We need a disposable tip for our 2 to 20 µL air-displacement pipette. Lab people change tips hundreds of times a day and their thumbs hurt, so a tip should go fully on with a 10 N push and come off with under 7 N. They should feel when it's on, and it should sit at the same depth every time. The shaft is a straight cylinder, 4.8 mm across with an R0.3 edge, though nobody has gauged a production one yet. Its last 7 mm stands clear of the ejector sleeve (5.1 mm bore, 6 mm outside), which slides down flush with the shaft's end.

The tip must hold air at 0.1 bar and leave at least 10 mm of air between a full 20 µL and the shaft. Rocking on the shaft shouldn't move the point more than 0.25 mm either way. To get into small tubes and 384-well plates, the last 20 mm can't be over 2.5 mm wide. People want to see the liquid and check 2 and 10 µL by eye, to within 10%. It has to take ethanol, dilute bleach and 20 minutes in the autoclave at 121 °C. It also hangs in our existing rack while the pipette is pushed in: 4.6 mm holes, 8 by 12 at 9 mm pitch, with 36 mm from the tray's top face to the box floor.

Plan on 50 million a year at about half a cent each to make, before packing, and no more than 0.15 g because it all goes in the bin. We're a cleanroom plastics moulder with one press free, one shift, about 1,800 hours a year. The best we hold on a small moulded bore is a 0.02 mm band.

# The design

**Holding on without hurting thumbs**

Two demands pull against each other. The tip has to seal and stay on, yet leave the shaft with under 7 N. All of that force is friction, so what matters is how hard the plastic squeezes the shaft. I take 0.2 as the dry friction.

The first idea is a plain bore, a little small along its whole length. With a 0.25 mm wall, an E of 1,400 MPa and 0.05 mm of interference on the diameter, the pressure is 1,400 × 0.25 × 0.025 / 2.55², about 1.3 MPa. Over 4.3 mm of length that is roughly 87 N of squeeze and 17 N to eject. Cutting the interference to 0.02 mm brings it to 7 N, but our bore band is also 0.02 mm, so the loosest tips would not grip at all.

A tapered bore touches along one line only, which is better. But at 1° a side, a 0.02 mm change of bore moves the seat by 0.02 / 0.035, about 0.6 mm, and the user feels no clear end.

So I split the jobs among three features. One narrow bead seals and grips, a close band deeper in keeps the tip straight, and a shoulder stops the shaft.

The bead sits 1 mm below the mouth with a bore of 4.75 mm, +0.02/-0. It stretches by 0.05 / 4.75, or 1.1%. I want to stay under 1.2% while the tip is on the shaft, a cautious limit for polypropylene, so there is little to spare. I estimate 28 N of squeeze at the tightest, still to be tested, and 28 × 0.2 gives 5.6 N of drag. The socket's wall is the spring, so it stays at 0.25 mm. Squeeze rises with about the 1.5 power of the wall, and 0.4 mm would double it and take about 11 N to eject.

The band is 4.81 mm at the stop and opens at 0.5° a side to 4.89 mm under the bead. The shaft is guided at the bead and again about 4.5 mm deeper, where its rounded edge begins. The point is 45 mm from the bead, so play at the band is multiplied by ten. At the widest bore the radial play there is 0.018 mm, and the point rocks by ±0.18 mm. That long base has a price: the sleeve must push the tip 4.7 mm before the bead is free. Seated at 5.8 mm, the tip leaves a 1.2 mm gap to the sleeve, so release comes after 5.9 mm of the 7 mm available.

The shoulder lies 5.8 mm deep and narrows the bore to 3.7 mm. The flat of the shaft's end is 4.2 mm across, so they meet over 3.1 mm², and a 10 N push gives 3.2 MPa. The R0.1 corner stays clear of the shaft's R0.3 edge.

At the mouth the bore opens to 5.3 mm. With the shaft's rounded edge this catches a shaft 0.55 mm off centre. The socket is 5.4 mm outside, which would leave the ejector a face only 0.05 mm wide, so a rim of 5.8 mm widens it to 0.25 mm.

**Hanging in the tray**

The body has to rest on a 4.6 mm hole. The foot of the socket could do it, but it is 6 mm from the mouth of a 46 mm tip, which puts 40 mm below the tray where there is room for 36. The seat must be lower.

I put it at 14.1 mm, on the square ends of twelve ribs, which leaves 31.9 mm below. The ribs are 5.16 mm across the crests there and 0.4 mm thick, so they bear on 12 × 0.28 × 0.4 = 1.3 mm². At 10 N that is about 7.5 MPa, which polypropylene carries, as it yields at about 30 MPa. A solid sleeve of the same outside would be simpler to cut, but it adds about 33 mm³, or 0.03 g, and the tip would weigh 0.16 g. It would also double the wall, and cooling time goes with the square of the wall.

Every second rib continues as a gusset, 4.4 mm across, down over the neck. The six gussets centre the tip in its hole with 0.1 mm a side, and brace the step from barrel to taper.

**Twenty microlitres in a narrow point**

A straight cone from the tray seat to the point would be about 3 mm wide 20 mm up, over the limit of 2.5. So the barrel drops through a short neck to 2.6 mm, and a slim taper runs the last 30 mm. Twenty millimetres up it is 1.85 mm wide.

The bore is 0.35 mm at the orifice, 0.77 mm at 7.7 mm from the point and 1.03 mm at 20.2 mm. Those two cones hold 1.99 and 9.99 µL, and that is where the rings go. If every bore comes out 0.02 mm too wide, they hold 2.12 and 10.5 µL. A full 20 µL stands 27.5 mm high, with 12.7 mm of air up to the shaft.

The end face is 0.8 mm across, with a wall of 0.225 mm so that it fills. Surface tension round that face can hold π × 0.8 mm × 0.072 N/m = 0.18 mN, while 2 µL weighs 0.02 mN. Small drops won't fall; the user touches them off on the tube's wall.

**One shot, one material**

Polystyrene is clear and cheap but softens below 121 °C. Unpigmented medical polypropylene takes the autoclave, ethanol and dilute bleach, and shows the liquid. It is also springy enough for the bead, so no separate seal is needed. At half a cent, a second material or any assembly is out.

The tip is injection moulded. At an expected 5 s a shot, 32 cavities need about 2,170 hours a year, too many for the one shift. I take 64, which need about 1,085 and leave time for stoppages. The process asks this of the shape:

- Outside faces below the socket narrow toward the point by at least 0.5° a side, because the cavity draws off that way. Each ring is a 0.05 mm step facing the point, so it draws too.
- The tool parts at the socket's foot, and two jaws form the socket and rim. No joint line runs along the taper.
- One polished core pin makes the whole bore. Its thin end is piloted in a bush at the orifice, otherwise the melt would push it aside and leave the wall uneven.
- The bead is an undercut of 4.885 - 4.75 mm, or 2.8%. A stripper plate pushes the warm tip off the pin with its wall free to stretch. The crest is rounded and its flank runs smoothly into the band, so it drags over no edge.
- Two opposite gates sit at the socket's foot, the thickest place, 5 mm below the bead. They leave stubs of about 0.35 mm.

I buy only resin. Nothing is assembled: tips are stripped, inspected by camera for orifice and straightness, then bagged or racked and sterilised.

**Check against the brief**

- On with 10 N: to be tested. I expect a peak of about 6 N at a friction of 0.2.
- Off with under 7 N: to be tested. I expect 5.6 to 5.8 N, but a tight tip with friction above about 0.24 goes over. This is the weakest point of the design. If it happens, the bead's bore must open by 0.01 mm, which allows a friction of about 0.3 but leaves the loosest tips only 0.02 mm of interference to seal with.
- Felt stop, same depth: the shoulder provides it; the spread of depth is to be measured.
- Airtight at 0.1 bar: to be tested, on the loosest bores, where the interference is only 0.03 mm.
- Air below the shaft: met, 12.7 mm where 10 is asked.
- Rocking: to be tested. I expect ±0.18 mm on a 4.8 mm shaft. A real shaft must be gauged before the core is ground, since 0.02 mm matters here.
- Last 20 mm: met, 1.85 mm.
- Liquid visible: to be tested on moulded tips; the resin is unpigmented and the taper's wall is under 0.5 mm.
- Marks within 10%: to be tested. The widest bore alone takes 6% at 2 µL, which leaves under 0.2 mm of height for the eye's error. Before the cavities are cut, that ring must move 0.1 mm toward the point, to suit the middle of the bore band; the eye then has about 0.25 mm.
- Autoclave and chemicals: the resin suits them; fit after autoclaving is to be tested.
- Rack: met. There is 31.9 mm below the tray, and centred neighbours clear by 3.2 mm at the rims and about 3 mm if two gate stubs face each other.
- Mass: met, about 145 mm³ × 0.9 mg = 0.13 g, under the 0.15 g allowed.
- 50 million on one shift: to be tested, as it rests on the 5 s shot. Whether the free press takes a 64-cavity tool with jaws must be settled first.
- Half a cent: not costed. One piece, one resin, thin walls and no assembly serve it, but resin, press hours, inspection and the tool's share must be added up before the tool is ordered.

design.py (build123d, millimetres) builds the pieces and their assembly, and ends with product, the parts list, where each made piece names the folder of its shop programs. Its other words: bodies: what moves as one, the first standing still; order: each copy with the way it comes from, and how far; stands: false if it is held, hung or bolted down; part_of: the larger machine; yearly: how many are made in a year; spec: the ratings, loads, sizes and flows of such a product.

FILE: design.py
from math import isclose, radians, tan

from build123d import *


# Every _Z is a depth from the mouth.
LENGTH = 46
DRAFT = 0.5

# Rim and socket
RIM_D, RIM_Z, RIM_BEVEL_Z = 5.8, 0.5, 0.7
SOCKET_D, SOCKET_Z = 5.4, 6  # its wall of 0.25 is the seal's spring

SHAFT_D, SHAFT_EDGE_R = 4.8, 0.3  # assumed: no public standard, so gauge a shaft before the core is ground
BEAD_PRESS, BAND_PLAY = 0.05, 0.01  # on the diameter, both bores +0.02/-0; the bead stretches 1.1%
MOUTH_D = 5.3  # with the shaft's round edge, this lead-in catches it 0.55 off centre
BEAD_Z, BEAD_FOOT_Z = 1, 1.5
CREST_W, CREST_H = 0.3, 0.02  # rounded crest of the bead
STOP_Z, STOP_BORE, STOP_R = 5.8, 3.7, 0.1  # shoulder for the shaft's end face

# Barrel and neck
BARREL_D, BARREL_Z = 4.4, 6.4
THROAT_Z = 7.9  # end of the lead-in inside the barrel
SEAT_Z = 14.1  # the rib ends stand on the rack's tray here
NECK_D, NECK_Z, NECK_R = 2.6, 16, 1
WALL = 0.4

# Ribs, and the gussets that continue every second one over the neck
RIBS, RIBS_D, RIB_T = 12, 5.3, 0.4
GUSSETS, GUSSET_D, GUSSET_KNEE_Z, GUSSET_ANGLE = 6, 4.4, 15.9, 16
RACK_HOLE_D = 4.6  # the maker's own tray passes the gussets and carries the rib ends

# Fine taper: depth, outside diameter and bore at the 10 and 2 uL marks
MARK_10_Z, MARK_2_Z = 25.8, 38.3
MARK_10_D = 1.85
MARK_10_BORE, MARK_2_BORE, ORIFICE_D = 1.03, 0.77, 0.35  # these hold 10.0 and 2.0 uL
POINT_WALL = 0.225
MARK_2_D, POINT_D = MARK_2_BORE + 2 * POINT_WALL, ORIFICE_D + 2 * POINT_WALL
MARK_STEP = 0.05  # each graduation ring is a step that faces the point, so it draws freely

AXIS_H, ROLL = RIM_D / 2, 41


def drafted(d, length):
    """Radius of a drafted face, that length nearer the point than where it is d across."""
    return d / 2 - length * tan(radians(DRAFT))


def corner(profile, z):
    """The outermost corner of a half section at depth z."""
    return profile.vertices().filter_by(lambda v: isclose(v.Y, z)).sort_by(Axis.X)[-1]


def blade(*crest):
    """A rib or gusset under the (radius, depth) points of its crest, thinning toward the point."""
    with BuildPart() as part:
        with BuildSketch(Plane.XZ):
            Polygon((0, crest[0][1]), *crest, (0, crest[-1][1]), align=None)
        revolve(axis=Axis.Z)
        with BuildSketch(Plane.YZ):
            Trapezoid(2 * drafted(RIB_T, -SEAT_Z), MARK_10_Z, 90 - DRAFT, align=(Align.CENTER, Align.MIN))
        extrude(amount=-RIM_D, mode=Mode.INTERSECT)
    return part.part


def outer_form():
    """Rim, socket, ribbed barrel, gusseted neck and graduated taper, solid."""
    rib = blade((RIBS_D / 2, SOCKET_Z), (drafted(RIBS_D, SEAT_Z - SOCKET_Z), SEAT_Z))
    knee, root = drafted(GUSSET_D, GUSSET_KNEE_Z - SEAT_Z), MARK_10_D / 2
    gusset = blade((GUSSET_D / 2, SEAT_Z), (knee, GUSSET_KNEE_Z),
                   (root, GUSSET_KNEE_Z + (knee - root) / tan(radians(GUSSET_ANGLE))))
    marks = [point for d, z in ((MARK_10_D, MARK_10_Z), (MARK_2_D, MARK_2_Z))
             for point in ((d / 2 + MARK_STEP, z - MARK_STEP), (d / 2, z))]
    with BuildPart() as form:
        with BuildSketch(Plane.XZ) as profile:
            Polygon((0, 0), (RIM_D / 2, 0), (drafted(RIM_D, RIM_Z), RIM_Z),
                    (SOCKET_D / 2, RIM_BEVEL_Z), (drafted(SOCKET_D, SOCKET_Z - RIM_BEVEL_Z), SOCKET_Z),
                    (BARREL_D / 2, BARREL_Z), (drafted(BARREL_D, SEAT_Z - BARREL_Z), SEAT_Z),
                    (NECK_D / 2, NECK_Z), *marks, (POINT_D / 2, LENGTH), (0, LENGTH), align=None)
            fillet(corner(profile, NECK_Z), NECK_R)
        revolve(axis=Axis.Z)
        with PolarLocations(0, RIBS):
            add(rib)
        with PolarLocations(0, GUSSETS):
            add(gusset)
    return form.part


def bore_form():
    """Lead-in, bead, support band, stop shoulder, air cushion and liquid cone, down to the orifice."""
    crest, band_d = (SHAFT_D - BEAD_PRESS) / 2, SHAFT_D + BAND_PLAY
    with BuildPart() as form:
        with BuildSketch(Plane.XZ) as profile:
            with BuildLine():
                bead = ThreePointArc((crest + CREST_H, BEAD_Z - CREST_W / 2), (crest, BEAD_Z),
                                     (crest + CREST_H, BEAD_Z + CREST_W / 2))
                # The flank blends into the band, so the crest strips over no edge of the core.
                flank = TangentArc(bead @ 1, (drafted(band_d, BEAD_FOOT_Z - STOP_Z), BEAD_FOOT_Z), tangent=bead % 1)
                Polyline(flank @ 1, (band_d / 2, STOP_Z), (STOP_BORE / 2, STOP_Z),
                         *[(drafted(BARREL_D, z - BARREL_Z) - WALL, z) for z in (THROAT_Z, SEAT_Z)],
                         (NECK_D / 2 - WALL, NECK_Z), (MARK_10_BORE / 2, MARK_10_Z), (MARK_2_BORE / 2, MARK_2_Z),
                         (ORIFICE_D / 2, LENGTH), (0, LENGTH), (0, 0), (MOUTH_D / 2, 0), bead @ 0)
            make_face()
            fillet(corner(profile, STOP_Z), STOP_R)
            fillet([corner(profile, SEAT_Z), corner(profile, NECK_Z)], NECK_R)
        revolve(axis=Axis.Z)
    return form.part


def make_tip():
    outside, bore = outer_form(), bore_form()
    with BuildPart() as tip:
        add(outside)
        add(bore, mode=Mode.SUBTRACT)
    return tip.part


if __name__ == "__main__":
    assembly = Compound(children=[
        Location((0, 0, AXIS_H), (ROLL, 90, 0)) * make_tip(),  # Tip-1
    ])

SHAFT = f"rod {SHAFT_D} mm, the cylindrical end of the pipettor, its edge rounded R{SHAFT_EDGE_R}"
RACK = f"tip rack, holes {RACK_HOLE_D} mm"
PEAK_ON, DRAG_ON, DRAG_OFF = 6.1, 5.6, 5.8  # N: the bead squeezes the shaft with 28 N, at a dry friction of 0.2
SEAT_PUSH = 9  # N, with which the hand ends on the stop
TOUCH_Z, GRIP_Z = 1.1, BEAD_Z + SHAFT_EDGE_R  # the shaft's end face, as its edge meets the bead and has passed it
RIB_GRIP = [(SOCKET_Z + SEAT_Z) / 2, 0, AXIS_H]

product = {
    "name": "Pipette tip 20 uL with cylindrical socket",
    "yearly": 50_000_000,
    "pieces": {"Tip": {"folder": "tip", "material": "PP medical", "finish": "clear"}},
    "bodies": {"tip": ["Tip-1"]},
    "order": [{"put": ["Tip-1"]}],
    "stands": False,
    "part_of": "air-displacement pipette",  # a consumable held on its shaft, not a fixed part
    "spec": {
        "size": [LENGTH, RIM_D, RIM_D],
        "grams": 0.13,
        "mates": [],  # socket and rack seat have the pipette maker's own sizes, not those of conical tips
        "wetted": ["Tip-1"],
        "meets": ["water", "ethanol", "bleach", "autoclave"],
        "range_c": [4, 121],
        # Liquid rises only 27 mm up the taper; the rest of this passage carries air
        "flows": [{"of": "water", "bar": 0.1, "bore": 0.3,
                   "in": [LENGTH - 0.5, 0, AXIS_H], "out": [BEAD_Z, 0, AXIS_H]}],
        "loads": [{"on": "Tip-1", "newtons": SEAT_PUSH, "way": [1, 0, 0],
                   "at": [STOP_Z, 0, AXIS_H + SHAFT_D / 2 - SHAFT_EDGE_R]}],
        "acts": [
            {"act": "lift by the ribs and hang in the rack", "mate": RACK, "grip": "Tip-1", "at": RIB_GRIP,
             "from": 0, "to": LENGTH - SEAT_Z, "by": ["weight"],
             "curve": [[0, 0.0013], [LENGTH - SEAT_Z, 0.0013]], "source": "worked"},
            # The bead stretches, rubs along the shaft, and the shaft's end lands on the shoulder.
            {"act": "tip on", "mate": SHAFT, "grip": "Tip-1", "at": [BEAD_Z, 0, AXIS_H],
             "from": 0, "to": STOP_Z, "by": ["Tip-1"],
             "curve": [[0, 0], [TOUCH_Z, 0], [(TOUCH_Z + GRIP_Z) / 2, PEAK_ON], [GRIP_Z, DRAG_ON],
                       [STOP_Z - 0.1, DRAG_ON], [STOP_Z, SEAT_PUSH]],
             "source": "worked; published for this socket type: 4.45 to 8.9 N"},
            {"act": "lift out of the rack", "mate": RACK, "grip": "Tip-1", "at": [SOCKET_Z / 2, 0, AXIS_H],
             "from": 0, "to": LENGTH - SEAT_Z, "by": ["weight"],
             "curve": [[0, 0.0013], [LENGTH - SEAT_Z, 0.0013]], "source": "worked"},
            # The ejector pushes the rim 4.7 down, until the bead leaves the shaft: further than on conical tips.
            {"act": "tip eject", "mate": SHAFT, "grip": "Tip-1", "at": [0, 0, AXIS_H + (RIM_D + MOUTH_D) / 4],
             "from": 0, "to": STOP_Z, "by": ["Tip-1"],
             "curve": [[0, 0], [0.1, DRAG_OFF], [STOP_Z - GRIP_Z, DRAG_OFF], [STOP_Z - TOUCH_Z, 0], [STOP_Z, 0]],
             "source": "worked; published for this socket type: 4.45 to 5.9 N"},
        ],
    },
}
